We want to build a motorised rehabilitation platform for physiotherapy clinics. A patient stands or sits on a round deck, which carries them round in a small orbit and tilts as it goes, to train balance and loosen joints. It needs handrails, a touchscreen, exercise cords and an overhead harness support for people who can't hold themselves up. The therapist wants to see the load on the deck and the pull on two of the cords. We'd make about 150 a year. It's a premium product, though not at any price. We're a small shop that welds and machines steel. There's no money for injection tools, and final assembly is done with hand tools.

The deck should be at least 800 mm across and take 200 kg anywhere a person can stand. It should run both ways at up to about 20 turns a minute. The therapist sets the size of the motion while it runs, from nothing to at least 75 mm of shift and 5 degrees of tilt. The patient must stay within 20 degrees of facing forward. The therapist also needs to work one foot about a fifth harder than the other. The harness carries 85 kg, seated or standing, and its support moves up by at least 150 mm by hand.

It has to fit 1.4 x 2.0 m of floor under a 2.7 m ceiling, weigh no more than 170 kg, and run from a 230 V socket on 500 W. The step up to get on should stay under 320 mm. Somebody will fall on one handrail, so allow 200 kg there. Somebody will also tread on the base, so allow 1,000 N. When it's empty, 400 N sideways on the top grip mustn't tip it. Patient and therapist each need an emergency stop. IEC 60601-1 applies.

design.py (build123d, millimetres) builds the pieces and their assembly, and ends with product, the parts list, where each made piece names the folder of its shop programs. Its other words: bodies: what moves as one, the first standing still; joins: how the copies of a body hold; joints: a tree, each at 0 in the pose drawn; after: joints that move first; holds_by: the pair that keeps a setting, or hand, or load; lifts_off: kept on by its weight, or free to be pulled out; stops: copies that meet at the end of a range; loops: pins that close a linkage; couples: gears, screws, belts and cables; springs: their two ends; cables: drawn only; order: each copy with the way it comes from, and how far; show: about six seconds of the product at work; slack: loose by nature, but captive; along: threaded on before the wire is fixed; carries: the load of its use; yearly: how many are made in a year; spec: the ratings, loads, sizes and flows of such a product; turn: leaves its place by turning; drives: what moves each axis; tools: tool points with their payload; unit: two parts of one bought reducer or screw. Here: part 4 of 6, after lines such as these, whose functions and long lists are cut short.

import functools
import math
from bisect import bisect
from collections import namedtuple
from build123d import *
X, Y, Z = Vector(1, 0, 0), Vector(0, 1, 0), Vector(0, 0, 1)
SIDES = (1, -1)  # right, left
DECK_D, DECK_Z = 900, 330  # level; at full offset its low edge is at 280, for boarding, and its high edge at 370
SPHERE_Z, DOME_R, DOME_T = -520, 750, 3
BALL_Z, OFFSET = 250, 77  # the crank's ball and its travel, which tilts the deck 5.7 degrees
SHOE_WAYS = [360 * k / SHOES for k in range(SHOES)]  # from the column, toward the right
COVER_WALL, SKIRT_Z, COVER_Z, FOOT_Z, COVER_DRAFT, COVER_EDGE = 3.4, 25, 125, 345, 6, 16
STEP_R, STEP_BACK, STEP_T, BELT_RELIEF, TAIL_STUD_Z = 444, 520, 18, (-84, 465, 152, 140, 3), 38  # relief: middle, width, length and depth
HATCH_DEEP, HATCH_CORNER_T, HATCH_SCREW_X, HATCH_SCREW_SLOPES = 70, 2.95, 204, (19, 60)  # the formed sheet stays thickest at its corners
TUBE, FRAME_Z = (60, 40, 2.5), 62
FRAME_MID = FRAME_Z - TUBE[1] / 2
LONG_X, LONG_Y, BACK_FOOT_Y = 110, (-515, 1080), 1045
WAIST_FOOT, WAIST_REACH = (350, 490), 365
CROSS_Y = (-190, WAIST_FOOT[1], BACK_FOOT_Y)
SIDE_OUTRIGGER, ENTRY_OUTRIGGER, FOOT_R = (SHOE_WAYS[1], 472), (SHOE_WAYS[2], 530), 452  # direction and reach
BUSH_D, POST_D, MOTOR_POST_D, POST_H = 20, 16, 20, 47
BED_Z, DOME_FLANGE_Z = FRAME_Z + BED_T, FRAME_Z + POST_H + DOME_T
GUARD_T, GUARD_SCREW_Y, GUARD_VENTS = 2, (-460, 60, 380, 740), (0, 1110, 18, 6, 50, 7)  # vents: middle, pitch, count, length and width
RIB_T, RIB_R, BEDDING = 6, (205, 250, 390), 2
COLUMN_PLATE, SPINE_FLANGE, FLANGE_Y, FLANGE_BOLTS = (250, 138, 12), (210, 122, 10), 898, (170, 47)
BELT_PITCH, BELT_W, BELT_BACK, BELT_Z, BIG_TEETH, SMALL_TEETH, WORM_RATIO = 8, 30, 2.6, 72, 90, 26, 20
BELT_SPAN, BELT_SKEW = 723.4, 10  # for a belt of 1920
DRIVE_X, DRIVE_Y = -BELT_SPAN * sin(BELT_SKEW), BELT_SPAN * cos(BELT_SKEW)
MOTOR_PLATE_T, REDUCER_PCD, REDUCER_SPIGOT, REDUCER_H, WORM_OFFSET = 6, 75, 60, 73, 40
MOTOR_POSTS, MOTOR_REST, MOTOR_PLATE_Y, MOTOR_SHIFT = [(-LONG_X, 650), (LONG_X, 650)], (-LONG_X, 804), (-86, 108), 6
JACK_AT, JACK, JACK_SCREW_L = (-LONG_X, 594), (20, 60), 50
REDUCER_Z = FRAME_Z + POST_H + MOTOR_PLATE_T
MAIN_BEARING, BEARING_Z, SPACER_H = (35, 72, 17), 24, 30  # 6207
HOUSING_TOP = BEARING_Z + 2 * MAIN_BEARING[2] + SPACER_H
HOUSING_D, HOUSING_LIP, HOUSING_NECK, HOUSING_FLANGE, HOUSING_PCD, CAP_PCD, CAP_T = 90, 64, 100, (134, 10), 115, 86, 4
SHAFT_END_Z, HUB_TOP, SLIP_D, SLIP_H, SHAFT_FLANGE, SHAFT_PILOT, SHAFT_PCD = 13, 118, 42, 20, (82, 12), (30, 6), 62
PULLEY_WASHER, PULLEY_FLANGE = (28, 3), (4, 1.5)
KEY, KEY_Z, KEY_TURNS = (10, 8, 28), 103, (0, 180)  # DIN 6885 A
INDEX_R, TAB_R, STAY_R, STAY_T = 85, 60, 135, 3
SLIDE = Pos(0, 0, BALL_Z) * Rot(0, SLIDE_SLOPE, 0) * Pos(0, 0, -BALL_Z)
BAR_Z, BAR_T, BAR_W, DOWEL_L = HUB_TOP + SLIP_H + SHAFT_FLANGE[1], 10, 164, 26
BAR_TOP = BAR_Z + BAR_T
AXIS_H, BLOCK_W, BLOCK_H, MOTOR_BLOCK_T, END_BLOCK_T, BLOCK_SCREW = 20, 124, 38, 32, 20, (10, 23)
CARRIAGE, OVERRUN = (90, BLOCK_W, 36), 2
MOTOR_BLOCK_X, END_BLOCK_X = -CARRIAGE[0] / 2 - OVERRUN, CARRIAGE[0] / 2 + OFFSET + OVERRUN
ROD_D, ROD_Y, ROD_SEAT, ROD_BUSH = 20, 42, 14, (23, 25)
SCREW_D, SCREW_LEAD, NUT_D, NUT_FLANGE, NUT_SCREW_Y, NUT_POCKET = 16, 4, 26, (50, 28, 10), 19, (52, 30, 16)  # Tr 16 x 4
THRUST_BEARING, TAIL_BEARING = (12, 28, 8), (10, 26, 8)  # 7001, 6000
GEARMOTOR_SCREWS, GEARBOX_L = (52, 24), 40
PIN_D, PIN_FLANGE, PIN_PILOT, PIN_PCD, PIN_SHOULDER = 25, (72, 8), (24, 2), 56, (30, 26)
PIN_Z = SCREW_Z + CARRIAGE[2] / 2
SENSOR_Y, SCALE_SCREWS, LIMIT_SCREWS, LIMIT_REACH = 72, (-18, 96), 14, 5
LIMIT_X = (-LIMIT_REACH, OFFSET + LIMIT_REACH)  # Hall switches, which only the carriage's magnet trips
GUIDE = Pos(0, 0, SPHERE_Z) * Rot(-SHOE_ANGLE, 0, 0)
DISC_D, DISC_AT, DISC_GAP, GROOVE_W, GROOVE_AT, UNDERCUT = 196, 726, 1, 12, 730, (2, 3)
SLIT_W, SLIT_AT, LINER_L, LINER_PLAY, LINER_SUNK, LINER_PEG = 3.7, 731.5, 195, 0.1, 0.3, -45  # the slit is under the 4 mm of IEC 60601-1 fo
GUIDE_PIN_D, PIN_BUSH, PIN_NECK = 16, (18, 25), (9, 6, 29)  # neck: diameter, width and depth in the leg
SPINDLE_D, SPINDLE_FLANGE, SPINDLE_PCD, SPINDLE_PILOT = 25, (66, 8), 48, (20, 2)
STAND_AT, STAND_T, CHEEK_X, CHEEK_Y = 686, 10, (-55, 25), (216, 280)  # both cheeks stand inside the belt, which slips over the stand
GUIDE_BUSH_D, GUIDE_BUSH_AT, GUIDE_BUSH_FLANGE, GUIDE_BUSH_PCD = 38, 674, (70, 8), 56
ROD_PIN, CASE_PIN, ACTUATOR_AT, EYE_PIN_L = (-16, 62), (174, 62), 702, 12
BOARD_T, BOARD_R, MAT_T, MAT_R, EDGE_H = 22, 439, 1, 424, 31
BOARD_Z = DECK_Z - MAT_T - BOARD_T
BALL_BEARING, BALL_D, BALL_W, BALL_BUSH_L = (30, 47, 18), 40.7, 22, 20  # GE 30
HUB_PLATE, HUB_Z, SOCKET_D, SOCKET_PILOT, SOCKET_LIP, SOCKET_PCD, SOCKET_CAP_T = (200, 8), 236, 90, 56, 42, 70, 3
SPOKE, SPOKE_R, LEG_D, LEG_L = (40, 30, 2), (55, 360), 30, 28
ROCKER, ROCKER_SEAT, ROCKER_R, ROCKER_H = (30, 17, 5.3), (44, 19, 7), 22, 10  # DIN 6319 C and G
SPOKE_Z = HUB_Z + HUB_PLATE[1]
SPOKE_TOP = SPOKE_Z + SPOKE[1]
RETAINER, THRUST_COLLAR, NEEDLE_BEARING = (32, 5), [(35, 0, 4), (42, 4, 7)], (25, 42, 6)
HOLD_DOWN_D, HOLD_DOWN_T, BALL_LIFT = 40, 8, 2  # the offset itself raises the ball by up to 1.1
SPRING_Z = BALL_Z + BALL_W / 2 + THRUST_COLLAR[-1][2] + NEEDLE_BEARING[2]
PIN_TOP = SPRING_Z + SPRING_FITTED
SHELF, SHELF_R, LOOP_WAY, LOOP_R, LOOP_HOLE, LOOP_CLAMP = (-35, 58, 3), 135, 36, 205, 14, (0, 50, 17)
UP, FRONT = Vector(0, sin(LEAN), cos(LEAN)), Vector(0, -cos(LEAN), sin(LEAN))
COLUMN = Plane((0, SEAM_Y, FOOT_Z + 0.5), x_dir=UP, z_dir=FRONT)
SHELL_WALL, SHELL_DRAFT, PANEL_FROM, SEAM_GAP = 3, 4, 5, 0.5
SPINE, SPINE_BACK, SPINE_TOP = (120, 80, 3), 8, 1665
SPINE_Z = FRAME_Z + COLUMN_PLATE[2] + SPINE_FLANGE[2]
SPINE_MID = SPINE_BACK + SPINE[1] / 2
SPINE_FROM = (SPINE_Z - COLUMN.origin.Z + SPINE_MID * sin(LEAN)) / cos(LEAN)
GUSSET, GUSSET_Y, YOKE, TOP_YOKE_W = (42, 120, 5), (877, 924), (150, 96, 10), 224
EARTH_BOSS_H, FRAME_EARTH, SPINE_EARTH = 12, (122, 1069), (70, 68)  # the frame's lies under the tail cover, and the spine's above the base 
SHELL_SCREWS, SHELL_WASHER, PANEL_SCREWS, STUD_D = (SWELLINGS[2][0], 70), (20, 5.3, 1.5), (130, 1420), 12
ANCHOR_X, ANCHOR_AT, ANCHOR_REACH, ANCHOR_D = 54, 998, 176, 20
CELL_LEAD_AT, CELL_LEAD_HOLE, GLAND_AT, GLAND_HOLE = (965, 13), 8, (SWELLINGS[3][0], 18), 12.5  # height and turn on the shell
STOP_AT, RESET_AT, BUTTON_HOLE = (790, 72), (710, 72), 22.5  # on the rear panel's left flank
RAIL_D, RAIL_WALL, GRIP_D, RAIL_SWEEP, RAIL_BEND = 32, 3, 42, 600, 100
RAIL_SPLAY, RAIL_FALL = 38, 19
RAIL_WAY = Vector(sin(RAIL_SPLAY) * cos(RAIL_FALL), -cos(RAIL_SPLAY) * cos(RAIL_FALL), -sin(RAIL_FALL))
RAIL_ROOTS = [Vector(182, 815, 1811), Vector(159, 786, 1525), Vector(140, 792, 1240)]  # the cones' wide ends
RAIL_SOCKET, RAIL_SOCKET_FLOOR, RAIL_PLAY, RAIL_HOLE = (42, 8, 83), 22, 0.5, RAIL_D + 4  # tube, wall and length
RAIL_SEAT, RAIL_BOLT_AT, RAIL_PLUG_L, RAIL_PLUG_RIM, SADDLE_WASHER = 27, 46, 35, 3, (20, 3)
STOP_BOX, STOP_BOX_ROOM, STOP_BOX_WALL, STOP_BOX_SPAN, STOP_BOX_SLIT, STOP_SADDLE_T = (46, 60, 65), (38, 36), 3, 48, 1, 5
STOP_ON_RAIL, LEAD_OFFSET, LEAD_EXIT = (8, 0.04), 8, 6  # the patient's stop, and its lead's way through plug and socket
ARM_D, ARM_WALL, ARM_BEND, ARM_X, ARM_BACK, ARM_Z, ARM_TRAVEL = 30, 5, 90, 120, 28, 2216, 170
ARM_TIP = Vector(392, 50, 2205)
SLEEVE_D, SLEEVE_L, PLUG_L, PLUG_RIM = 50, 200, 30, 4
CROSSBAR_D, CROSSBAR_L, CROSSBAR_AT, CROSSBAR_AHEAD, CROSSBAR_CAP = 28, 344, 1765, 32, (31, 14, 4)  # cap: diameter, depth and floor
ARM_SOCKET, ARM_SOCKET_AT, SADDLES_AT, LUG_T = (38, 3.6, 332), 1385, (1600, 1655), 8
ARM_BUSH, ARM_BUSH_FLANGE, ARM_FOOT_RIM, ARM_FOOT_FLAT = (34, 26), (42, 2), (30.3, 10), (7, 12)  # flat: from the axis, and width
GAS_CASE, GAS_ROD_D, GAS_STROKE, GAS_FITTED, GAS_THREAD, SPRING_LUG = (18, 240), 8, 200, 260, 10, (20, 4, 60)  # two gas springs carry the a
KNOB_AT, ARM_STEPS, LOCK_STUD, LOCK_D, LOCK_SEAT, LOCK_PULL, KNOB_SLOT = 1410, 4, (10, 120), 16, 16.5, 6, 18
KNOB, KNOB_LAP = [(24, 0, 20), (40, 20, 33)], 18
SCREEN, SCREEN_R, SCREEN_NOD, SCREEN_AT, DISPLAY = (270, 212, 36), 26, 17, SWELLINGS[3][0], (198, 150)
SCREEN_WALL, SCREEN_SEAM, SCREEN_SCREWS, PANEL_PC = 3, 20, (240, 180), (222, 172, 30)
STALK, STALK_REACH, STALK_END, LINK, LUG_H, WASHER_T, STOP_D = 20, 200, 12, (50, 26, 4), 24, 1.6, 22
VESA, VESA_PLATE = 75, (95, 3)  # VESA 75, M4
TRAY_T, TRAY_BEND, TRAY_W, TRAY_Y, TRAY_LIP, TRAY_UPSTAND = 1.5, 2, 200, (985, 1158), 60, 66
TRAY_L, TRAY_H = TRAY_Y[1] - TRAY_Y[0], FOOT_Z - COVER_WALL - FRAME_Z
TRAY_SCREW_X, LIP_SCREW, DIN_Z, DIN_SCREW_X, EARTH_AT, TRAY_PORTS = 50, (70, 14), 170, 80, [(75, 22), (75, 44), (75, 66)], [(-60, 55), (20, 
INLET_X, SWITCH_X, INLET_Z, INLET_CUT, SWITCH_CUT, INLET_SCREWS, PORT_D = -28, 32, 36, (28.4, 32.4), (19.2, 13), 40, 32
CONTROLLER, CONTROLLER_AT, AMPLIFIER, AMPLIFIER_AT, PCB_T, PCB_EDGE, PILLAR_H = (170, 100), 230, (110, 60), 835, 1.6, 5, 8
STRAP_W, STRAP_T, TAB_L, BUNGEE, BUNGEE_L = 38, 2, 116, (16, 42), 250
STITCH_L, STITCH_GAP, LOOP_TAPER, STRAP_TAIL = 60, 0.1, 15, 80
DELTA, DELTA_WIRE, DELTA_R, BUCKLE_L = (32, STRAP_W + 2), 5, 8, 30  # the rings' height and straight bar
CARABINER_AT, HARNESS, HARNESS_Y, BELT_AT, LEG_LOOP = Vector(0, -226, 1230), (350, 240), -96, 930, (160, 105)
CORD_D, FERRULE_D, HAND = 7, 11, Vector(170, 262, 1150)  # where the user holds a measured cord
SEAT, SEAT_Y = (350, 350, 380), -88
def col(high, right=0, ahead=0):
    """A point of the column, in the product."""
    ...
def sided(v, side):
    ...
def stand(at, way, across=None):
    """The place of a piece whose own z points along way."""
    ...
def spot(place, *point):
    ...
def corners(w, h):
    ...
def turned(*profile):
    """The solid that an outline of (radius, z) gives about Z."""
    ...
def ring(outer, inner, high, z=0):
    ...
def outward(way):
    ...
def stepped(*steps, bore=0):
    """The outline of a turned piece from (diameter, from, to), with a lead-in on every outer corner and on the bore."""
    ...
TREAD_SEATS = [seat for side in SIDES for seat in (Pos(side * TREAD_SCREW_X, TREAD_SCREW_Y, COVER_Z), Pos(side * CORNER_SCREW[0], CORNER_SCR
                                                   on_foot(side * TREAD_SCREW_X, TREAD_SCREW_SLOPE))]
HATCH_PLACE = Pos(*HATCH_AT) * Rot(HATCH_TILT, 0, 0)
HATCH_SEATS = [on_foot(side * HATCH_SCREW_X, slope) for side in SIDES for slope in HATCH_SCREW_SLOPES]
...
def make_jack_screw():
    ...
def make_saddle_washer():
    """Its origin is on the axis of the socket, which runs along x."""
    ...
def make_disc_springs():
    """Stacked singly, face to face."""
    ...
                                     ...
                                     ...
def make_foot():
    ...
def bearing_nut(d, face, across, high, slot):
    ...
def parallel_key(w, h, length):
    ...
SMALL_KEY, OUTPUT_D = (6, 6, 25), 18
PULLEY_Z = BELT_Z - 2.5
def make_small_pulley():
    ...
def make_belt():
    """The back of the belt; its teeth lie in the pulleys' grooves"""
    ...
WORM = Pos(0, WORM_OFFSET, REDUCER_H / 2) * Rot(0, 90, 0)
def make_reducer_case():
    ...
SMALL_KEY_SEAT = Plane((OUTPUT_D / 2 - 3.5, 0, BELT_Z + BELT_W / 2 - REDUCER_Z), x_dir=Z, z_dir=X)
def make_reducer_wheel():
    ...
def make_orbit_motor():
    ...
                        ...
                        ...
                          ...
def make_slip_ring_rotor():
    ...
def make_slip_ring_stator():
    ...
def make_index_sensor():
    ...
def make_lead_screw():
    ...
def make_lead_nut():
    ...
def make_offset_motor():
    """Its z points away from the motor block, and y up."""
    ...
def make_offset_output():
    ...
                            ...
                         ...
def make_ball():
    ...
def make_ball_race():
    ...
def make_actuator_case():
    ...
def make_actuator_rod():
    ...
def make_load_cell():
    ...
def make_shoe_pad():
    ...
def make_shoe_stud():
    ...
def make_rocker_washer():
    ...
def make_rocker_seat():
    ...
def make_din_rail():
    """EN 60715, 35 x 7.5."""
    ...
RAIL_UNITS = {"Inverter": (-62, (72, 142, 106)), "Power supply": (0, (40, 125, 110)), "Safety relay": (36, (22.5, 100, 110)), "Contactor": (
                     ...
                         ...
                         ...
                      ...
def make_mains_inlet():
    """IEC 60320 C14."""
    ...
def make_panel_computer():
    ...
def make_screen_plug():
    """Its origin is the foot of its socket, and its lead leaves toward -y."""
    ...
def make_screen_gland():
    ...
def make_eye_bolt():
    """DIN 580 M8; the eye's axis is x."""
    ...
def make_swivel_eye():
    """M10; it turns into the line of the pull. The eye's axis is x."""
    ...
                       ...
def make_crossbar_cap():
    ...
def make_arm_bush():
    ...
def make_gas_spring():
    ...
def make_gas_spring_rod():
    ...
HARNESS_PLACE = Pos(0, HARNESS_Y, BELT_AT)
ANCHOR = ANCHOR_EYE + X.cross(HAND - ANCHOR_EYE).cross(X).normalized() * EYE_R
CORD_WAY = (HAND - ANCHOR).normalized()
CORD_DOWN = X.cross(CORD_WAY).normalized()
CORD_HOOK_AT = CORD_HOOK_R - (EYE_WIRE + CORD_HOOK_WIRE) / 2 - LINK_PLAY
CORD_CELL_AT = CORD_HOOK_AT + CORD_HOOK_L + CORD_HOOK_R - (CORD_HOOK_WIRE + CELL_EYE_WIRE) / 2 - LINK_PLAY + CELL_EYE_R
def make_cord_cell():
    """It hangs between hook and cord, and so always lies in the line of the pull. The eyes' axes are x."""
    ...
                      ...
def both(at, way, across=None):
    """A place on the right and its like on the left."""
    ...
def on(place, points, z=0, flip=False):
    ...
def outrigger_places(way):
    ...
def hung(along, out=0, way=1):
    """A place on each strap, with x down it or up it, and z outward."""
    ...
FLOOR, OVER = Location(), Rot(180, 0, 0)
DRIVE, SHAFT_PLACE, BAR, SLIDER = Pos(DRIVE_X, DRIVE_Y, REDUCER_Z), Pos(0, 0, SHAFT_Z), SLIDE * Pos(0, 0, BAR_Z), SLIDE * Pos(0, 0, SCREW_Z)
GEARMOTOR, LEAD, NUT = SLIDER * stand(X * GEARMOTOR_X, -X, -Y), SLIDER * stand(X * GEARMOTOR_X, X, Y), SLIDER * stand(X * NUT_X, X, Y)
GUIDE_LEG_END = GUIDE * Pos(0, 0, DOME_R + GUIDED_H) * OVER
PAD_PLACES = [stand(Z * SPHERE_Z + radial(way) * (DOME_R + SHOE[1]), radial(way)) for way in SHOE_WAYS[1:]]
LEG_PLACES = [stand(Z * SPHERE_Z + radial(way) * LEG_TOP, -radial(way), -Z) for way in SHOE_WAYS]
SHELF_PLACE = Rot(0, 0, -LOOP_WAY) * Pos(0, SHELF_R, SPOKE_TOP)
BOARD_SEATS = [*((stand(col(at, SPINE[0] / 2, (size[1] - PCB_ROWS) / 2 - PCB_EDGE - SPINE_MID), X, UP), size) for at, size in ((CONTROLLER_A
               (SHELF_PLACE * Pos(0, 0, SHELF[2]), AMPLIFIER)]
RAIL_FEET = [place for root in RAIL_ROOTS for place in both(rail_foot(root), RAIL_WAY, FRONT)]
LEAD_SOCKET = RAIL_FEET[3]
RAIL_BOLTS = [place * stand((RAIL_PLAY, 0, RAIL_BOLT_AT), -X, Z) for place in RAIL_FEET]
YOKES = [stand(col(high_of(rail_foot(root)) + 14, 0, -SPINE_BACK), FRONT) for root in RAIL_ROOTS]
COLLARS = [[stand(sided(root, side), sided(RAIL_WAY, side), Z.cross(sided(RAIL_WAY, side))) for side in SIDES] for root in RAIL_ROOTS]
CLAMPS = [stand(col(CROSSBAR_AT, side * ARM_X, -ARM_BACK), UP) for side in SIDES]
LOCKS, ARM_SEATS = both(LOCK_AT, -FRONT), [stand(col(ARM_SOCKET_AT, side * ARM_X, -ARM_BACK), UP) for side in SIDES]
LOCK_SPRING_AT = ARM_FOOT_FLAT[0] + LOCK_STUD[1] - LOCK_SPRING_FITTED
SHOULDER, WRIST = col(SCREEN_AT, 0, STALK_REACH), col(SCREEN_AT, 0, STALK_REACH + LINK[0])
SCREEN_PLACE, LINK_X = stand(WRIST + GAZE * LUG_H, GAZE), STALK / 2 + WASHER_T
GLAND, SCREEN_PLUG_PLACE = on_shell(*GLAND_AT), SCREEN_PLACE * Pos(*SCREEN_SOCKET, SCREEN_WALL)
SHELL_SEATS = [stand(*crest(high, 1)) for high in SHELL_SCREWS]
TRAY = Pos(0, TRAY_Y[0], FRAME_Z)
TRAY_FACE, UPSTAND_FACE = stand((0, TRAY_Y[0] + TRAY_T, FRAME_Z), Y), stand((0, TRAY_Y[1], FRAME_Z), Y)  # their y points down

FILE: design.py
EARTH_BOSSES = [stand((*FRAME_EARTH, FRAME_Z), Z, -X), stand(col(SPINE_EARTH[0], -SPINE[0] / 2, -SPINE_EARTH[1]), -X, -UP)]
# on the tray the inlet's own screw and two for the bonds; then those of frame and spine, which are screwed once the column stands
EARTH_POINTS = [*(TRAY_FACE * Pos(x, -z) * Rot(0, 0, 180) for x, z in EARTH_AT), *(boss * Pos(0, 0, EARTH_BOSS_H) for boss in EARTH_BOSSES)]
RIB_PLACES = [Rot(0, 0, 90 - way) * Pos(0, RIB_T / 2, FRAME_Z) * Rot(90, 0, 0) for way in SHOE_WAYS[1:]]
TRAY_SCREWS = [(side * TRAY_SCREW_X, BACK_FOOT_Y) for side in SIDES]
STOP_PLACE, RESET_PLACE, RAIL_STOP_PLACE = on_panel(*STOP_AT), on_panel(*RESET_AT), STOP_BOX_PLACE * Pos(0, 0, STOP_BOX[2])
BUNGEES = both(ARM_EYE + STRAP_WAY * (BUCKLE_AT + BUCKLE_L) + STRAP_ACROSS.cross(HANGING) * (FOLD_R + STRAP_T / 2) + HANGING * (STRAP_TAIL - STITCH_L), HANGING, STRAP_FACE)
# the elastic cords that hang on the rails: the loop's point and direction, the side, the way down to the handle, and its turn
CORDS = [*((*on_rail(UPPER_LOOP, 0, 0.97), side, (0, 0, -500), 90 + side * RAIL_SPLAY) for side in SIDES), *((*on_rail(UPPER_LOOP, 6, 0.4), side, (0, 0, -470), 35) for side in SIDES),
         (*on_rail(UPPER_LOOP, 8, 0.06), 1, (-50, -40, -450), 75), (*on_rail(LOWER_LOOP, 2, 0.55), 1, (0, 0, -400), 90)]
HANDLES = [*both(HAND, ANCHOR - HAND, Z), *(Pos(sided(at + hang, side)) * Rot(0, 0, turn) for at, _, side, hang, turn in CORDS)]
CORD_LOOPS = [stand(sided(at, side), sided(way, side), -Z) for at, way, side, *_ in CORDS]
CORD_ENDS = {k: spot(loop, RAIL_D / 2 + 83, 0, 0) for k, loop in enumerate(CORD_LOOPS, 3)}

PLACES = {
    "Long tube": [stand((side * LONG_X, LONG_Y[0], FRAME_MID), Y) for side in SIDES],
    "Cross tube": [stand((-CROSS_L / 2, y, FRAME_MID), X, Y) for y in CROSS_Y],
    "Side outrigger": outrigger_places(SIDE_OUTRIGGER[0]),
    "Entry outrigger": outrigger_places(ENTRY_OUTRIGGER[0]),
    "Waist outrigger": both((FRAME_SIDE, WAIST_FOOT[1], FRAME_MID), X, Y),
    "Corner brace": both(ENTRY_FOOT + BRACE_WAY * TUBE[0] / 2 + Z * FRAME_MID, BRACE_WAY, Z.cross(BRACE_WAY)),
    "Foot bush": on(FLOOR, FEET, FRAME_Z - TUBE[1]),
    "Bed plate": [Pos(0, 0, FRAME_Z)],
    "Column plate": [Pos(0, FLANGE_Y, FRAME_Z)],
    "Support rib": RIB_PLACES,
    "Rib bedding": RIB_PLACES,
    "Earth boss": EARTH_BOSSES,
    "Dome post": [*on(FLOOR, DOME_POSTS, FRAME_Z), Pos(0, -STAY_R, BED_Z), Pos(*MOTOR_REST, FRAME_Z)],
    "Motor post": on(FLOOR, MOTOR_POSTS, FRAME_Z),
    "Jack post": [Pos(*JACK_AT, FRAME_Z)],
    "Cover post": on(FLOOR, [*COVER_POSTS, *SIDE_RESTS], FRAME_Z),
    "Tail stud": [stand(TAIL_STUD_AT, BACK_WALL, Z)],
    "Guide cheek": [stand((x - RIB_T / 2, 0, BED_Z), X, Y) for x in CHEEK_X],
    "Guide plate": [GUIDE * Pos(0, 0, STAND_AT)],
    "Floor guard": [Pos(0, 0, FRAME_Z - TUBE[1] - GUARD_T)],
    "Rivet nut": [*on(FLOOR, GUARD_SCREWS, FRAME_Z - TUBE[1], True), *on(FLOOR, TRAY_SCREWS, FRAME_Z), *HATCH_SEATS],
    "Guard screw": on(FLOOR, GUARD_SCREWS, FRAME_Z - TUBE[1] - GUARD_T, True),
    "Foot": on(FLOOR, FEET),
    "Foot nut": on(FLOOR, FEET, FRAME_Z - TUBE[1], True),
    "Bearing housing": [Pos(0, 0, BED_Z)],

    "Housing screw": on(FLOOR, HOUSING_SCREWS, BED_Z + HOUSING_FLANGE[1]),
    "Main bearing outer ring": [Pos(0, 0, z) for z in (BEARING_Z, HOUSING_TOP - MAIN_BEARING[2])],
    "Main bearing inner ring": [Pos(0, 0, z) for z in (BEARING_Z, HOUSING_TOP - MAIN_BEARING[2])],
    "Outer spacer": [Pos(0, 0, BEARING_Z + MAIN_BEARING[2])],
    "Inner spacer": [Pos(0, 0, BEARING_Z + MAIN_BEARING[2])],
    "Bearing cap": [Pos(0, 0, HOUSING_TOP)],
    "Cap screw": on(FLOOR, CAP_SCREWS, HOUSING_TOP + CAP_T),
    "Main shaft": [SHAFT_PLACE],
    "Shaft key": [SHAFT_PLACE * seat for seat in KEY_SEATS],
    "Shaft nut": [Pos(0, 0, BEARING_Z) * OVER],
    "Big pulley": [FLOOR],
    "Small pulley": [Pos(DRIVE_X, DRIVE_Y, PULLEY_Z)],
    "Pulley key": [DRIVE * SMALL_KEY_SEAT.location],
    "Pulley washer": [Pos(DRIVE_X, DRIVE_Y, PULLEY_Z) * OVER],
    "Pulley screw": [Pos(DRIVE_X, DRIVE_Y, PULLEY_Z - PULLEY_WASHER[1]) * OVER],
    "Belt": [Pos(0, 0, BELT_Z) * Rot(0, 0, 90 + BELT_SKEW)],
    "Motor plate": [DRIVE * Pos(0, 0, -MOTOR_PLATE_T)],
    "Motor plate washer": on(FLOOR, [*MOTOR_POSTS, MOTOR_REST], REDUCER_Z),
    "Motor plate screw": on(FLOOR, MOTOR_POSTS, REDUCER_Z + WASHER_T),
    "Motor plate pin": [Pos(*MOTOR_REST, FRAME_Z + POST_H)],
    "Jack screw": [stand((JACK_AT[0], DRIVE_Y + MOTOR_PLATE_Y[0] - JACK_SCREW_L, REDUCER_Z - MOTOR_PLATE_T / 2), -Y)],
    "Reducer screw": on(DRIVE, REDUCER_SCREWS, -MOTOR_PLATE_T, True),
    "Reducer case": [DRIVE],
    "Reducer wheel": [DRIVE],
    "Orbit motor": [DRIVE * WORM],
    "Orbit rotor": [DRIVE * WORM],
    "Orbit brake": [DRIVE * WORM],
    "Orbit encoder": [DRIVE * WORM],
    "Index sensor": [Pos(0, -INDEX_R, BED_Z)],
    "Index nut": [Pos(0, -INDEX_R, BED_Z), Pos(0, -INDEX_R, FRAME_Z) * OVER],
    "Slip ring stator": [Pos(0, 0, HUB_TOP)],
    "Slip ring rotor": [Pos(0, 0, HUB_TOP)],
    "Slip ring stay": [Pos(0, 0, HUB_TOP - STAY_T)],
    "Stay screw": [Pos(0, -STAY_R, HUB_TOP)],
    "Tab screw": [Pos(0, -TAB_R, HUB_TOP + 2)],
    "Slide bar": [BAR],
    "Bar screw": on(BAR, BAR_SCREWS, BAR_T),
    "Bar dowel": on(BAR, [BAR_DOWEL], BAR_T - 1 - DOWEL_L),
    "Motor block": [SLIDER * stand(X * MOTOR_BLOCK_X, -X, -Y)],
    "End block": [SLIDER * stand(X * END_BLOCK_X, X, Y)],
    "Block washer": on(SLIDE, BLOCK_SCREWS, BAR_TOP + BLOCK_H),
    "Block screw": on(SLIDE, BLOCK_SCREWS, BAR_TOP + BLOCK_H + WASHER_T),
    "Guide rod": [SLIDER * stand((MOTOR_BLOCK_X - ROD_SEAT + 1, side * ROD_Y, 0), X) for side in SIDES],
    "Carriage": [SLIDER],
    "Rod bush": [SLIDER * stand((end * (CARRIAGE[0] / 2 - ROD_BUSH[1]), side * ROD_Y, 0), X * end) for end in SIDES for side in SIDES],
    "Lead screw": [LEAD],
    "Lead nut": [NUT],
    "Nut screw": on(NUT, [(side * NUT_SCREW_Y, -6) for side in SIDES], NUT_FLANGE[2]),
    "Thrust bearing outer ring": [LEAD * Pos(0, 0, k * THRUST_BEARING[2]) for k in (1, 0)],
    "Thrust bearing inner ring": [LEAD * Pos(0, 0, k * THRUST_BEARING[2]) for k in (1, 0)],
    "Tail bearing outer ring": [SLIDER * stand(X * END_BLOCK_X, X)],
    "Tail bearing inner ring": [SLIDER * stand(X * END_BLOCK_X, X)],
    "Thrust nut": [GEARMOTOR],
    "Offset motor": [GEARMOTOR],
    "Offset output": [LEAD * Pos(0, 0, -36)],
    "Gearmotor screw": on(GEARMOTOR, corners(*GEARMOTOR_SCREWS), GEARBOX_L),
    "Position sensor": [SLIDE * Pos(sum(SCALE_SCREWS) / 2, -SENSOR_Y, BAR_TOP)],
    "Sensor magnet": [SLIDER * stand(seat.at, seat.way) for seat in MAGNET_SEATS],
    "Limit switch": [SLIDE * Pos(x, SENSOR_Y, BAR_TOP) for x in LIMIT_X],
    "Sensor screw": on(SLIDE, SENSOR_SCREWS, BAR_TOP + 12),
    "Crank pin": [SLIDE * Pos(0, 0, PIN_Z)],
    "Pin screw": on(SLIDE, PIN_SCREWS, PIN_Z + PIN_FLANGE[1]),
    "Thrust collar": [SLIDE * Pos(0, 0, BALL_Z + BALL_W / 2)],
    "Needle bearing": [SLIDE * Pos(0, 0, SPRING_Z - NEEDLE_BEARING[2])],
    "Disc springs": [SLIDE * Pos(0, 0, SPRING_Z)],
    "Hold down": [SLIDE * Pos(0, 0, PIN_TOP)],
    "Hold down screw": [SLIDE * Pos(0, 0, PIN_TOP + HOLD_DOWN_T)],
    "Retainer": [GUIDE * Pos(0, 0, DISC_AT + SPINDLE_END) * OVER],
    "Retainer screw": [GUIDE * Pos(0, 0, DISC_AT + SPINDLE_END - RETAINER[1]) * OVER],
    "Guide bush": [GUIDE * Pos(0, 0, STAND_TOP)],
    "Guide bush screw": on(GUIDE, GUIDE_BUSH_SCREWS, STAND_TOP + GUIDE_BUSH_FLANGE[1]),
    "Guide disc": [GUIDE * Pos(0, 0, DISC_AT)],
    "Guide liner": [GUIDE * stand((-LINER_T / 2, 0, GROOVE_AT), X, Y)],
    "Liner screw": on(GUIDE, [(0, LINER_PEG)], DISC_AT, True),
    "Guide spindle": [GUIDE * Pos(0, 0, DISC_AT)],
    "Spindle screw": on(GUIDE, SPINDLE_SCREWS, DISC_AT - SPINDLE_FLANGE[1], True),
    "Actuator case": on(GUIDE, [CASE_PIN], ACTUATOR_AT),
    "Actuator rod": on(GUIDE, [ROD_PIN], ACTUATOR_AT),
    "Rod post": on(GUIDE, [ROD_PIN], DISC_AT, True),
    "Eye pin": [*on(GUIDE, [CASE_PIN], STAND_TOP), *on(GUIDE, [ROD_PIN], DISC_AT - ROD_POST_H, True)],
    "Dome": [FLOOR],
    "Dome screw": on(FLOOR, DOME_POSTS, DOME_FLANGE_Z),
    "Loop grommet": [stand(LOOP_AT, LOOP_UP)],
    "Dome ring": [Pos(0, 0, RING_Z)],
    "Step board": [Pos(0, 0, STEP_Z)],
    "Base cover": [FLOOR],
    "Tail cover": [FLOOR],
    "Drive hatch": [HATCH_PLACE],
    "Hatch screw": [seat * Pos(0, 0, HATCH_CORNER_T) for seat in HATCH_SEATS],
    "Step screw": on(FLOOR, COVER_POSTS, STEP_Z + STEP_T - 0.15),
    "Tread screw": TREAD_SEATS,
    "Cover screw": [*on(FLOOR, LIP_SCREWS, FOOT_Z), stand(TAIL_STUD_AT + BACK_WALL * TAIL_REACH, BACK_WALL)],
    "Hub plate": [Pos(0, 0, HUB_Z)],
    "Carrier spoke": [stand(outward(way) * SPOKE_R[0] + Z * (SPOKE_Z + SPOKE[1] / 2), outward(way), Z.cross(outward(way))) for way in SHOE_WAYS],
    "Carrier leg": LEG_PLACES[1:],
    "Guide leg": LEG_PLACES[:1],
    "Board shelf": [SHELF_PLACE],
    "Loop clamp": on(SHELF_PLACE, [LOOP_CLAMP[:2]], SHELF[2]),
    "Shoe": [place * OVER for place in PAD_PLACES],
    "Shoe pad": PAD_PLACES,
    "Shoe stud": PAD_PLACES,
    "Shoe nut": [place * Pos(0, 0, LEG_L) for place in LEG_PLACES[1:]],
    "Guide pin": [GUIDE_LEG_END],
    "Guided shoe": [GUIDE_LEG_END * Pos(0, 0, ROCKER_H)],
    "Rocker washer": [GUIDE_LEG_END],
    "Rocker seat": [GUIDE_LEG_END],
    "Pin bush": [GUIDE_LEG_END * OVER],
    "Keeper screw": [LEG_PLACES[0] * stand(KEEPER_BORE.at, -KEEPER_BORE.way)],
    "Ball socket": [Pos(0, 0, SPOKE_Z)],
    "Ball race": [Pos(0, 0, BALL_Z)],
    "Ball": [SLIDE * Pos(0, 0, BALL_Z)],
    "Ball bush": [SLIDE * Pos(0, 0, BALL_Z - BALL_BUSH_L / 2)],
    "Socket cap": [Pos(0, 0, SPOKE_Z + SOCKET_TOP)],
    "Socket screw": on(FLOOR, SOCKET_SCREWS, SPOKE_Z + SOCKET_TOP + SOCKET_CAP_T),
    "Load cell": on(FLOOR, CELLS, SPOKE_TOP),
    "Cell screw": on(FLOOR, CELLS, SPOKE_TOP - SPOKE[2], True),
    "Deck": [Pos(0, 0, BOARD_Z)],
    "Deck screw": on(FLOOR, CELLS, BOARD_Z + BOARD_T),
    "Deck mat": [Pos(0, 0, DECK_Z - MAT_T)],
    "Bowl": [FLOOR],
    "Bowl wiper": [FLOOR],
    "Bowl screw": [stand(way * (BOWL_SCREW_R - 0.1) + Z * BOWL_SCREW_Z, way) for way in BOWL_SCREW_WAYS],
    "Deck edge": [Pos(0, 0, DECK_Z - MAT_T)],
    "Spine": [stand(col(SPINE_FROM, 0, -SPINE_MID), UP)],
    "Spine flange": [Pos(0, FLANGE_Y, SPINE_Z - SPINE_FLANGE[2])],
    "Gusset": [stand((side * SPINE[0] / 2, y + side * GUSSET[2] / 2, SPINE_Z), Y * -side, X * side) for side in SIDES for y in GUSSET_Y],
    "Flange screw": on(Pos(0, FLANGE_Y), FLANGE_SCREWS, SPINE_Z),
    "Top yoke": YOKES[:1],
    "Rail yoke": YOKES[1:],
    "Rail socket": [place * Pos(RAIL_SOCKET_SHIFT) for place in RAIL_FEET],
    "Socket saddle": [stand(col(high - side * LUG_T / 2, side * ARM_X, -ARM_BACK), UP * side, X * side) for high in SADDLES_AT for side in SIDES],
    "Socket floor": [stand(col(ARM_SOCKET_AT - (1 + side) * LUG_T / 2, side * ARM_X, -ARM_BACK), UP * side, X * side) for side in SIDES],
    "Arm socket": ARM_SEATS,
    "Spring lug": [stand(col(ARM_SOCKET_AT - GAS_FITTED - (1 + side) * SPRING_LUG[1] / 2, side * ARM_X, -ARM_BACK), UP * side, X * side) for side in SIDES],
    "Upper stud": [stand(stud_foot(SHELL_SCREWS[0], 1), crest(SHELL_SCREWS[0], 1)[1], UP)],
    "Lower stud": [stand(stud_foot(SHELL_SCREWS[1], 1), crest(SHELL_SCREWS[1], 1)[1], UP)],
    "Rear stud": [stand(stud_foot(PANEL_SCREWS[1], -1), crest(PANEL_SCREWS[1], -1)[1], UP)],
    "Flank stud": [flank_foot(seat) for seat in FLANK_SEATS[:4]],
    "Top flank stud": [flank_foot(seat) for seat in FLANK_SEATS[4:]],
    "Anchor post": both(col(ANCHOR_AT, ANCHOR_X, YOKE[2] - SPINE_BACK), FRONT),
    "Screen stalk": [stand(col(SCREEN_AT, 0, -SPINE_BACK), FRONT)],
    "Cord cell": both(ANCHOR + CORD_WAY * CORD_CELL_AT, CORD_WAY, X),
    "Cord hook": both(ANCHOR + CORD_WAY * CORD_HOOK_AT, CORD_DOWN, CORD_WAY),
    "Cell grommet": [on_shell(*at) for at in CELL_LEADS],
    "Eye bolt": both(col(ANCHOR_AT, ANCHOR_X, ANCHOR_REACH), FRONT),
    "Front shell": [COLUMN.location],
    "Rear panel": [COLUMN.location],
    "Seam trim": [COLUMN.location * OVER, COLUMN.location],
    "Shell screw": [SHELL_SEATS[0] * Pos(0, 0, SHELL_WASHER[2]), SHELL_SEATS[1]],
    "Shell washer": SHELL_SEATS[:1],
    "Screen gland": [GLAND],
    "Gland nut": [GLAND * Pos(0, 0, -SHELL_WALL - 0.8) * OVER],
    "Panel screw": [*(stand(*crest(high, -1)) for high in PANEL_SCREWS), *FLANK_SEATS],
    "Panel rivet nut": [stand(col(PANEL_SCREWS[0], 0, -SPINE_BACK - SPINE[1]), -FRONT)],
    "Top collar right": [COLLARS[0][0]],
    "Top collar left": [COLLARS[0][1]],
    "Middle collar right": [COLLARS[1][0]],
    "Middle collar left": [COLLARS[1][1]],
    "Low collar right": [COLLARS[2][0]],
    "Low collar left": [COLLARS[2][1]],
    "Upper loop right": [FLOOR],
    "Upper loop left": [FLOOR],
    "Lower loop right": [FLOOR],
    "Lower loop left": [FLOOR],
    "Upper grip right": [FLOOR],
    "Upper grip left": [FLOOR],
    "Lower grip right": [FLOOR],
    "Lower grip left": [FLOOR],
    "Rail cone": [place for root in RAIL_ROOTS for place in both(root, RAIL_WAY)],
    "Rail plug": [place * Pos(0, 0, RAIL_SEAT) for place in RAIL_FEET],
    "Saddle washer": RAIL_BOLTS,
    "Rail screw": [place * Pos(0, 0, RAIL_SOCKET[0] / 2 + SADDLE_WASHER[1]) for place in RAIL_BOLTS],
    "Arm right": [FLOOR],
    "Arm left": [FLOOR],
    "Arm plug": both(ARM_TIP, ARM_WAY),
    "Arm sleeve": both(ARM_TIP, -ARM_WAY),
    "Swivel eye": both(ARM_TIP + ARM_WAY * PLUG_RIM, ARM_WAY, STRAP_FACE),
    "Arm knob": [place * Pos(0, 0, ARM_D / 2 + LOCK_L - KNOB_LAP) for place in LOCKS],
    "Lock collar": [place * Pos(0, 0, ARM_D / 2) for place in LOCKS],
    "Lock stud": [place * Pos(0, 0, ARM_FOOT_FLAT[0]) for place in LOCKS],
    "Lock spring": [place * Pos(0, 0, LOCK_SPRING_AT) for place in LOCKS],
    "Arm foot": [seat * Pos(0, 0, ARM_FOOT_RIM[1]) for seat in ARM_SEATS],
    "Arm bush": [seat * Pos(0, 0, ARM_SOCKET[2]) for seat in ARM_SEATS],
    "Gas spring": ARM_SEATS,
    "Gas spring rod": ARM_SEATS,
    "Gas spring nut": [seat * Pos(0, 0, -GAS_FITTED - SPRING_LUG[1]) * OVER for seat in ARM_SEATS],
    "Crossbar": [stand(col(CROSSBAR_AT, -CROSSBAR_L / 2, CROSSBAR_AHEAD - ARM_BACK), X)],
    "Crossbar cap": both(col(CROSSBAR_AT, CROSSBAR_L / 2, CROSSBAR_AHEAD - ARM_BACK), X),
    "Cross clamp": CLAMPS,
    "Clamp screw": [place * stand(-Y * (CROSSBAR_AHEAD + CROSSBAR_D / 2 + 10), -Y) for place in CLAMPS],
    "Screen link": both((SHOULDER + WRIST) / 2 + X * LINK_X, X, FRONT),
    "Link stop": [stand((SHOULDER + WRIST) / 2 - X * LINK_X, X)],
    "Friction washer": [place for at in (SHOULDER, WRIST) for place in both(at + X * STALK / 2, X)],
    "Hinge screw": [stand(at + X * (LINK_X + LINK[2]), X) for at in (SHOULDER, WRIST, (SHOULDER + WRIST) / 2)],
    "Hinge nut": [stand(at - X * (LINK_X + LINK[2]), -X) for at in (SHOULDER, WRIST, (SHOULDER + WRIST) / 2)],
    "Screen lug": [SCREEN_PLACE * Pos(0, 0, -VESA_PLATE[1]) * OVER],
    "Screen plate": [SCREEN_PLACE * OVER],
    "Screen plate screw": on(SCREEN_PLACE, corners(VESA, VESA), -VESA_PLATE[1], True),
    "Screen back": [SCREEN_PLACE],
    "Screen bezel": [SCREEN_PLACE],
    "Bezel screw": on(SCREEN_PLACE, corners(*SCREEN_SCREWS), SCREEN_SEAM - 4, True),
    "Panel computer": [SCREEN_PLACE * Pos(0, 0, SCREEN_WALL)],
    "Screen plug": [SCREEN_PLUG_PLACE],
    "Tray": [TRAY],
    "Tray screw": on(FLOOR, TRAY_SCREWS, FRAME_Z + TRAY_T),
    "DIN rail screw": on(TRAY_FACE, [(side * DIN_SCREW_X, -DIN_Z) for side in SIDES], 1),
    "Clinch nut": [*on(TRAY_FACE, [(x, -z) for x, z, _ in TRAY_WALL_HOLES[:5]], -TRAY_T, True), *on(FLOOR, LIP_SCREWS, FRAME_Z + TRAY_H - TRAY_T, True)],
    "Inlet nut": on(UPSTAND_FACE, [(x, -z) for x, z, _ in INLET_HOLES], -TRAY_T, True),
    "Port grommet": on(TRAY_FACE, [(x, -z) for x, z in TRAY_PORTS]),
    "DIN rail": [TRAY_FACE * Pos(0, -DIN_Z)],
    "Inverter": [TRAY_FACE * Pos(RAIL_UNITS["Inverter"][0], -DIN_Z)],
    "Power supply": [TRAY_FACE * Pos(RAIL_UNITS["Power supply"][0], -DIN_Z)],
    "Safety relay": [TRAY_FACE * Pos(RAIL_UNITS["Safety relay"][0], -DIN_Z)],
    "Contactor": [TRAY_FACE * Pos(RAIL_UNITS["Contactor"][0], -DIN_Z)],
    "Mains inlet": [UPSTAND_FACE * Pos(INLET_X, -INLET_Z)],
    "Inlet screw": on(UPSTAND_FACE, [(x, -z) for x, z, _ in INLET_HOLES], 3),
    "Mains switch": [UPSTAND_FACE * Pos(SWITCH_X, -INLET_Z)],
    "Earth lug": EARTH_POINTS,
    "Earth screw": [place * Pos(0, 0, 1) for place in EARTH_POINTS],
    "Stop button": [STOP_PLACE, RAIL_STOP_PLACE],
    "Reset button": [RESET_PLACE],
    "Stop nut": [*(place * Pos(0, 0, -SHELL_WALL - 0.4) * OVER for place in (STOP_PLACE, RESET_PLACE)), RAIL_STOP_PLACE * Pos(0, 0, -STOP_BOX_WALL) * OVER],
    "Stop box": [STOP_BOX_PLACE],
    "Stop saddle": [STOP_BOX_PLACE],
    "Rail grommet": [STOP_BOX_PLACE * Pos(0, 0, RAIL_D / 2)],
    "Socket grommet": [LEAD_SOCKET * stand(RAIL_SOCKET_SHIFT + (RAIL_SOCKET[0] / 2, 0, LEAD_EXIT), X)],
    "Saddle screw": on(STOP_BOX_PLACE, STOP_BOX_SCREWS, -STOP_BOX_SLIT / 2 - STOP_SADDLE_T, True),
    "Controller board": [BOARD_SEATS[0][0] * Pos(0, 0, PILLAR_H)],
    "Amplifier board": [seat * Pos(0, 0, PILLAR_H) for seat, _ in BOARD_SEATS[1:]],
    "Pillar": [place for seat, size in BOARD_SEATS for place in on(seat, pcb_screws(size))],
    "Board screw": [place for seat, size in BOARD_SEATS for place in on(seat, pcb_screws(size), PILLAR_H + PCB_T)],
    "Snap hook": both(ARM_EYE + STRAP_WAY * HOOK_AT, STRAP_ACROSS, STRAP_WAY),
    "Strap ring": [*hung(TOP_RING_AT, way=-1), *hung(LOW_RING_AT)],
    "Strap": hung(LOW_RING_AT - END_LOOP_L, STITCH_GAP - FOLD_R),
    "Strap tab": hung(TOP_RING_AT + TAB[0][0], FOLD_R, -1),
    "Buckle": hung(BUCKLE_AT),
    "Bungee": BUNGEES,
    "Bungee ring": [place * stand((0, 0, BUNGEE_L + 10), Y, Z) for place in BUNGEES],
    "Harness": [HARNESS_PLACE],
    "Harness hook": [stand(CARABINER_AT, Y, -Z)],
    "Cord loop": CORD_LOOPS,
    "Cord handle": HANDLES,
    "Measured cord": both(HAND, ANCHOR - HAND, X),
    "Cord ball": [HANDLES[k] * Pos(0, 0, 14.5) for k in (2, 3, 6)],
    "Red cord ball": [HANDLES[k] * Pos(0, 0, 14.5) for k in (4, 5)],
    "Seat cube": [Pos(0, SEAT_Y, DECK_Z)],
}


def copies(name, piece):
    return [place * piece for place in PLACES[name]]


if __name__ == "__main__":
    assembly = Compound(children=[
        *copies("Long tube", make_long_tube()),  # Long tube
        *copies("Cross tube", make_cross_tube()),  # Cross tube
        *copies("Side outrigger", make_side_outrigger()),  # Side outrigger
        *copies("Entry outrigger", make_entry_outrigger()),  # Entry outrigger
        *copies("Waist outrigger", make_waist_outrigger()),  # Waist outrigger
        *copies("Corner brace", make_corner_brace()),  # Corner brace
        *copies("Foot bush", make_foot_bush()),  # Foot bush
        *copies("Bed plate", make_bed_plate()),  # Bed plate
        *copies("Column plate", make_column_plate()),  # Column plate
        *copies("Support rib", make_support_rib()),  # Support rib
        *copies("Rib bedding", make_rib_bedding()),  # Rib bedding
        *copies("Earth boss", make_earth_boss()),  # Earth boss
        *copies("Dome post", make_dome_post()),  # Dome post

        *copies("Motor post", make_motor_post()),  # Motor post
        *copies("Jack post", make_jack_post()),  # Jack post
        *copies("Cover post", make_cover_post()),  # Cover post
        *copies("Tail stud", make_tail_stud()),  # Tail stud
        *copies("Guide cheek", make_guide_cheek()),  # Guide cheek
        *copies("Guide plate", make_guide_plate()),  # Guide plate
        *copies("Floor guard", make_floor_guard()),  # Floor guard
        *copies("Rivet nut", make_rivet_nut()),  # Rivet nut
        *copies("Guard screw", button_screw(5, 12)),  # Guard screw
        *copies("Foot", make_foot()),  # Foot
        *copies("Foot nut", hex_nut(12, 18, 6)),  # Foot nut
        *copies("Bearing housing", make_bearing_housing()),  # Bearing housing
        *copies("Housing screw", cap_screw(6, 16)),  # Housing screw
        *copies("Main bearing outer ring", outer_ring(*MAIN_BEARING)),  # Main bearing outer ring
        *copies("Main bearing inner ring", inner_ring(*MAIN_BEARING)),  # Main bearing inner ring
        *copies("Outer spacer", make_outer_spacer()),  # Outer spacer
        *copies("Inner spacer", make_inner_spacer()),  # Inner spacer
        *copies("Bearing cap", make_bearing_cap()),  # Bearing cap
        *copies("Cap screw", cap_screw(5, 12)),  # Cap screw
        *copies("Main shaft", make_main_shaft()),  # Main shaft
        *copies("Shaft key", parallel_key(*KEY)),  # Shaft key
        *copies("Shaft nut", bearing_nut(35, 44, 52, 9.2, 5)),  # Shaft nut
        *copies("Big pulley", make_big_pulley()),  # Big pulley
        *copies("Small pulley", make_small_pulley()),  # Small pulley
        *copies("Pulley key", parallel_key(*SMALL_KEY)),  # Pulley key
        *copies("Pulley washer", make_pulley_washer()),  # Pulley washer
        *copies("Pulley screw", button_screw(6, 16)),  # Pulley screw
        *copies("Belt", make_belt()),  # Belt
        *copies("Motor plate", make_motor_plate()),  # Motor plate
        *copies("Motor plate washer", ring(16, 8.4, WASHER_T)),  # Motor plate washer
        *copies("Motor plate screw", cap_screw(8, 20)),  # Motor plate screw
        *copies("Motor plate pin", shoulder_screw(8)),  # Motor plate pin
        *copies("Jack screw", make_jack_screw()),  # Jack screw
        *copies("Reducer screw", button_screw(6, 16)),  # Reducer screw
        *copies("Reducer case", make_reducer_case()),  # Reducer case
        *copies("Reducer wheel", make_reducer_wheel()),  # Reducer wheel
        *copies("Orbit motor", make_orbit_motor()),  # Orbit motor
        *copies("Orbit rotor", make_orbit_rotor()),  # Orbit rotor
        *copies("Orbit brake", make_orbit_brake()),  # Orbit brake
        *copies("Orbit encoder", make_orbit_encoder()),  # Orbit encoder
        *copies("Index sensor", make_index_sensor()),  # Index sensor
        *copies("Index nut", hex_nut(8, 13, 4)),  # Index nut
        *copies("Slip ring stator", make_slip_ring_stator()),  # Slip ring stator
        *copies("Slip ring rotor", make_slip_ring_rotor()),  # Slip ring rotor
        *copies("Slip ring stay", make_slip_ring_stay()),  # Slip ring stay
        *copies("Stay screw", button_screw(6, 12)),  # Stay screw
        *copies("Tab screw", cap_screw(3, 5)),  # Tab screw
        *copies("Slide bar", make_slide_bar()),  # Slide bar
        *copies("Bar screw", sunk_screw(8, 20)),  # Bar screw
        *copies("Bar dowel", turned(*stepped((6, 0, DOWEL_L)))),  # Bar dowel
        *copies("Motor block", make_motor_block()),  # Motor block
        *copies("End block", make_end_block()),  # End block
        *copies("Block washer", ring(16, 8.4, WASHER_T)),  # Block washer
        *copies("Block screw", cap_screw(8, 50)),  # Block screw
        *copies("Guide rod", make_guide_rod()),  # Guide rod
        *copies("Carriage", make_carriage()),  # Carriage
        *copies("Rod bush", ring(ROD_BUSH[0] + 0.04, ROD_D + 0.06, ROD_BUSH[1])),  # Rod bush
        *copies("Lead screw", make_lead_screw()),  # Lead screw
        *copies("Lead nut", make_lead_nut()),  # Lead nut
        *copies("Nut screw", cap_screw(5, 20)),  # Nut screw
        *copies("Thrust bearing outer ring", outer_ring(*THRUST_BEARING)),  # Thrust bearing outer ring
        *copies("Thrust bearing inner ring", inner_ring(*THRUST_BEARING)),  # Thrust bearing inner ring
        *copies("Tail bearing outer ring", outer_ring(*TAIL_BEARING)),  # Tail bearing outer ring
        *copies("Tail bearing inner ring", inner_ring(*TAIL_BEARING)),  # Tail bearing inner ring
        *copies("Thrust nut", bearing_nut(12, 17, 22, 5.4, 3)),  # Thrust nut
        *copies("Offset motor", make_offset_motor()),  # Offset motor
        *copies("Offset output", make_offset_output()),  # Offset output
        *copies("Gearmotor screw", cap_screw(5, 50)),  # Gearmotor screw
        *copies("Position sensor", make_position_sensor()),  # Position sensor
        *copies("Sensor magnet", turned((0, 0), (3, 0), (3, 3), (0, 3))),  # Sensor magnet
        *copies("Limit switch", make_limit_switch()),  # Limit switch
        *copies("Sensor screw", button_screw(4, 20)),  # Sensor screw
        *copies("Crank pin", make_crank_pin()),  # Crank pin
        *copies("Pin screw", cap_screw(6, 20)),  # Pin screw
        *copies("Thrust collar", make_thrust_collar()),  # Thrust collar
        *copies("Needle bearing", ring(NEEDLE_BEARING[1], NEEDLE_BEARING[0] + 0.1, NEEDLE_BEARING[2])),  # Needle bearing
        *copies("Disc springs", make_disc_springs()),  # Disc springs
        *copies("Hold down", make_hold_down()),  # Hold down
        *copies("Hold down screw", sunk_screw(8, 30)),  # Hold down screw
        *copies("Retainer", make_retainer()),  # Retainer
        *copies("Retainer screw", cap_screw(8, 20)),  # Retainer screw
        *copies("Guide bush", make_guide_bush()),  # Guide bush
        *copies("Guide bush screw", cap_screw(6, 16)),  # Guide bush screw
        *copies("Guide disc", make_guide_disc()),  # Guide disc
        *copies("Guide liner", make_guide_liner()),  # Guide liner
        *copies("Liner screw", cap_screw(4, 6)),  # Liner screw
        *copies("Guide spindle", make_guide_spindle()),  # Guide spindle
        *copies("Spindle screw", sunk_screw(6, 20)),  # Spindle screw
        *copies("Actuator case", make_actuator_case()),  # Actuator case
        *copies("Actuator rod", make_actuator_rod()),  # Actuator rod
        *copies("Rod post", make_rod_post()),  # Rod post
        *copies("Eye pin", shoulder_screw(EYE_PIN_L)),  # Eye pin
        *copies("Dome", make_dome()),  # Dome
        *copies("Dome screw", button_screw(6, 12)),  # Dome screw
        *copies("Loop grommet", grommet(LOOP_HOLE, DOME_T, 8)),  # Loop grommet
        *copies("Dome ring", make_dome_ring()),  # Dome ring
        *copies("Step board", make_step_board()),  # Step board
        *copies("Base cover", make_base_cover()),  # Base cover
        *copies("Tail cover", make_tail_cover()),  # Tail cover
        *copies("Drive hatch", make_drive_hatch()),  # Drive hatch
        *copies("Hatch screw", button_screw(5, 16)),  # Hatch screw
        *copies("Step screw", sunk_screw(5, 30)),  # Step screw
        *copies("Tread screw", tapping_screw(4.2, 16)),  # Tread screw
        *copies("Cover screw", button_screw(5, 10)),  # Cover screw
        *copies("Hub plate", make_hub_plate()),  # Hub plate
        *copies("Carrier spoke", make_carrier_spoke()),  # Carrier spoke
        *copies("Carrier leg", make_carrier_leg()),  # Carrier leg
        *copies("Guide leg", make_guide_leg()),  # Guide leg
        *copies("Board shelf", make_board_shelf()),  # Board shelf
        *copies("Loop clamp", make_loop_clamp()),  # Loop clamp
        *copies("Shoe", make_shoe()),  # Shoe
        *copies("Shoe pad", make_shoe_pad()),  # Shoe pad
        *copies("Shoe stud", make_shoe_stud()),  # Shoe stud
        *copies("Shoe nut", hex_nut(12, 18, 6)),  # Shoe nut
        *copies("Guide pin", make_guide_pin()),  # Guide pin
        *copies("Guided shoe", make_guided_shoe()),  # Guided shoe
        *copies("Rocker washer", make_rocker_washer()),  # Rocker washer
        *copies("Rocker seat", make_rocker_seat()),  # Rocker seat
        *copies("Pin bush", ring(PIN_BUSH[0] + 0.04, GUIDE_PIN_D + 0.04, PIN_BUSH[1])),  # Pin bush
        *copies("Keeper screw", cap_screw(5, 10)),  # Keeper screw
        *copies("Ball socket", make_ball_socket()),  # Ball socket
        *copies("Ball race", make_ball_race()),  # Ball race
        *copies("Ball", make_ball()),  # Ball
        *copies("Ball bush", ring(BALL_BEARING[0] + 0.04, PIN_D + 0.02, BALL_BUSH_L)),  # Ball bush
        *copies("Socket cap", make_socket_cap()),  # Socket cap
        *copies("Socket screw", button_screw(6, 25)),  # Socket screw
        *copies("Load cell", make_load_cell()),  # Load cell
        *copies("Cell screw", cap_screw(8, 12)),  # Cell screw
        *copies("Deck", make_deck()),  # Deck
        *copies("Deck screw", sunk_screw(8, 35)),  # Deck screw
        *copies("Deck mat", make_deck_mat()),  # Deck mat
        *copies("Bowl", make_bowl()),  # Bowl
        *copies("Bowl wiper", make_bowl_wiper()),  # Bowl wiper
        *copies("Bowl screw", wood_screw(3, 20)),  # Bowl screw
        *copies("Deck edge", make_deck_edge()),  # Deck edge
        *copies("Spine", make_spine()),  # Spine
        *copies("Spine flange", make_spine_flange()),  # Spine flange
        *copies("Gusset", make_gusset()),  # Gusset
        *copies("Flange screw", cap_screw(10, 20)),  # Flange screw
        *copies("Top yoke", make_top_yoke()),  # Top yoke
        *copies("Rail yoke", make_rail_yoke()),  # Rail yoke
        *copies("Rail socket", make_rail_socket()),  # Rail socket
        *copies("Socket saddle", make_socket_saddle()),  # Socket saddle
        *copies("Socket floor", make_socket_floor()),  # Socket floor
        *copies("Arm socket", make_arm_socket()),  # Arm socket
        *copies("Spring lug", make_spring_lug()),  # Spring lug
        *copies("Upper stud", make_upper_stud()),  # Upper stud
        *copies("Lower stud", make_lower_stud()),  # Lower stud
        *copies("Rear stud", make_rear_stud()),  # Rear stud
        *copies("Flank stud", make_flank_stud()),  # Flank stud
        *copies("Top flank stud", make_top_flank_stud()),  # Top flank stud
        *copies("Anchor post", make_anchor_post()),  # Anchor post
        *copies("Screen stalk", make_screen_stalk()),  # Screen stalk
        *copies("Cord cell", make_cord_cell()),  # Cord cell
        *copies("Cord hook", make_cord_hook()),  # Cord hook
        *copies("Cell grommet", grommet(CELL_LEAD_HOLE, SHELL_WALL, 3)),  # Cell grommet
        *copies("Eye bolt", make_eye_bolt()),  # Eye bolt
        *copies("Front shell", make_front_shell()),  # Front shell
        *copies("Rear panel", make_rear_panel()),  # Rear panel
        *copies("Seam trim", make_seam_trim()),  # Seam trim
        *copies("Shell screw", button_screw(5, 16)),  # Shell screw
        *copies("Shell washer", ring(*SHELL_WASHER)),  # Shell washer
        *copies("Screen gland", make_screen_gland()),  # Screen gland
        *copies("Gland nut", hex_nut(12, 15, 2.8)),  # Gland nut
        *copies("Panel screw", button_screw(5, 16)),  # Panel screw
        *copies("Panel rivet nut", make_panel_rivet_nut()),  # Panel rivet nut
        *copies("Top collar right", make_top_collar_right()),  # Top collar right
        *copies("Top collar left", make_top_collar_left()),  # Top collar left
        *copies("Middle collar right", make_middle_collar_right()),  # Middle collar right
        *copies("Middle collar left", make_middle_collar_left()),  # Middle collar left
        *copies("Low collar right", make_low_collar_right()),  # Low collar right
        *copies("Low collar left", make_low_collar_left()),  # Low collar left
        *copies("Upper loop right", make_upper_loop_right()),  # Upper loop right
        *copies("Upper loop left", make_upper_loop_left()),  # Upper loop left
        *copies("Lower loop right", make_lower_loop_right()),  # Lower loop right
        *copies("Lower loop left", make_lower_loop_left()),  # Lower loop left
        *copies("Upper grip right", make_upper_grip_right()),  # Upper grip right
        *copies("Upper grip left", make_upper_grip_left()),  # Upper grip left
        *copies("Lower grip right", make_lower_grip_right()),  # Lower grip right
        *copies("Lower grip left", make_lower_grip_left()),  # Lower grip left
        *copies("Rail cone", make_rail_cone()),  # Rail cone
        *copies("Rail plug", make_rail_plug()),  # Rail plug
        *copies("Saddle washer", make_saddle_washer()),  # Saddle washer
        *copies("Rail screw", cap_screw(8, 25)),  # Rail screw
        *copies("Arm right", make_arm_right()),  # Arm right
        *copies("Arm left", make_arm_left()),  # Arm left
        *copies("Arm plug", make_arm_plug()),  # Arm plug
        *copies("Arm sleeve", make_arm_sleeve()),  # Arm sleeve
        *copies("Swivel eye", make_swivel_eye()),  # Swivel eye
        *copies("Arm knob", make_arm_knob()),  # Arm knob
        *copies("Lock collar", make_lock_collar()),  # Lock collar
        *copies("Lock stud", lock_stud(*LOCK_STUD)),  # Lock stud
        *copies("Lock spring", make_lock_spring()),  # Lock spring
        *copies("Arm foot", make_arm_foot()),  # Arm foot
        *copies("Arm bush", make_arm_bush()),  # Arm bush
        *copies("Gas spring", make_gas_spring()),  # Gas spring
        *copies("Gas spring rod", make_gas_spring_rod()),  # Gas spring rod
        *copies("Gas spring nut", hex_nut(6, 10, 5.2)),  # Gas spring nut
        *copies("Crossbar", make_crossbar()),  # Crossbar
        *copies("Crossbar cap", make_crossbar_cap()),  # Crossbar cap
        *copies("Cross clamp", make_cross_clamp()),  # Cross clamp
        *copies("Clamp screw", set_screw(8, 10)),  # Clamp screw
        *copies("Screen link", make_screen_link()),  # Screen link
        *copies("Link stop", make_link_stop()),  # Link stop
        *copies("Friction washer", ring(16, 8.4, WASHER_T)),  # Friction washer
        *copies("Hinge screw", cap_screw(8, 45)),  # Hinge screw
        *copies("Hinge nut", hex_nut(8, 13, 6.8, 2.4)),  # Hinge nut
        *copies("Screen lug", make_screen_lug()),  # Screen lug
        *copies("Screen plate", make_screen_plate()),  # Screen plate
        *copies("Screen plate screw", button_screw(4, 12)),  # Screen plate screw
        *copies("Screen back", make_screen_back()),  # Screen back
        *copies("Screen bezel", make_screen_bezel()),  # Screen bezel
        *copies("Bezel screw", tapping_screw(3.5, 13)),  # Bezel screw
        *copies("Panel computer", make_panel_computer()),  # Panel computer
        *copies("Screen plug", make_screen_plug()),  # Screen plug
        *copies("Tray", make_tray()),  # Tray
        *copies("Tray screw", button_screw(5, 12)),  # Tray screw
        *copies("DIN rail screw", button_screw(5, 6)),  # DIN rail screw
        *copies("Clinch nut", clinch_nut(5, 6.4, 8.7, 2)),  # Clinch nut
        *copies("Inlet nut", clinch_nut(3, 4.2, 6.3, 1.5)),  # Inlet nut
        *copies("Port grommet", grommet(PORT_D, TRAY_T, 27)),  # Port grommet
        *copies("DIN rail", make_din_rail()),  # DIN rail
        *copies("Inverter", make_inverter()),  # Inverter
        *copies("Power supply", make_power_supply()),  # Power supply
        *copies("Safety relay", make_safety_relay()),  # Safety relay
        *copies("Contactor", make_contactor()),  # Contactor
        *copies("Mains inlet", make_mains_inlet()),  # Mains inlet
        *copies("Inlet screw", cap_screw(3, 8)),  # Inlet screw
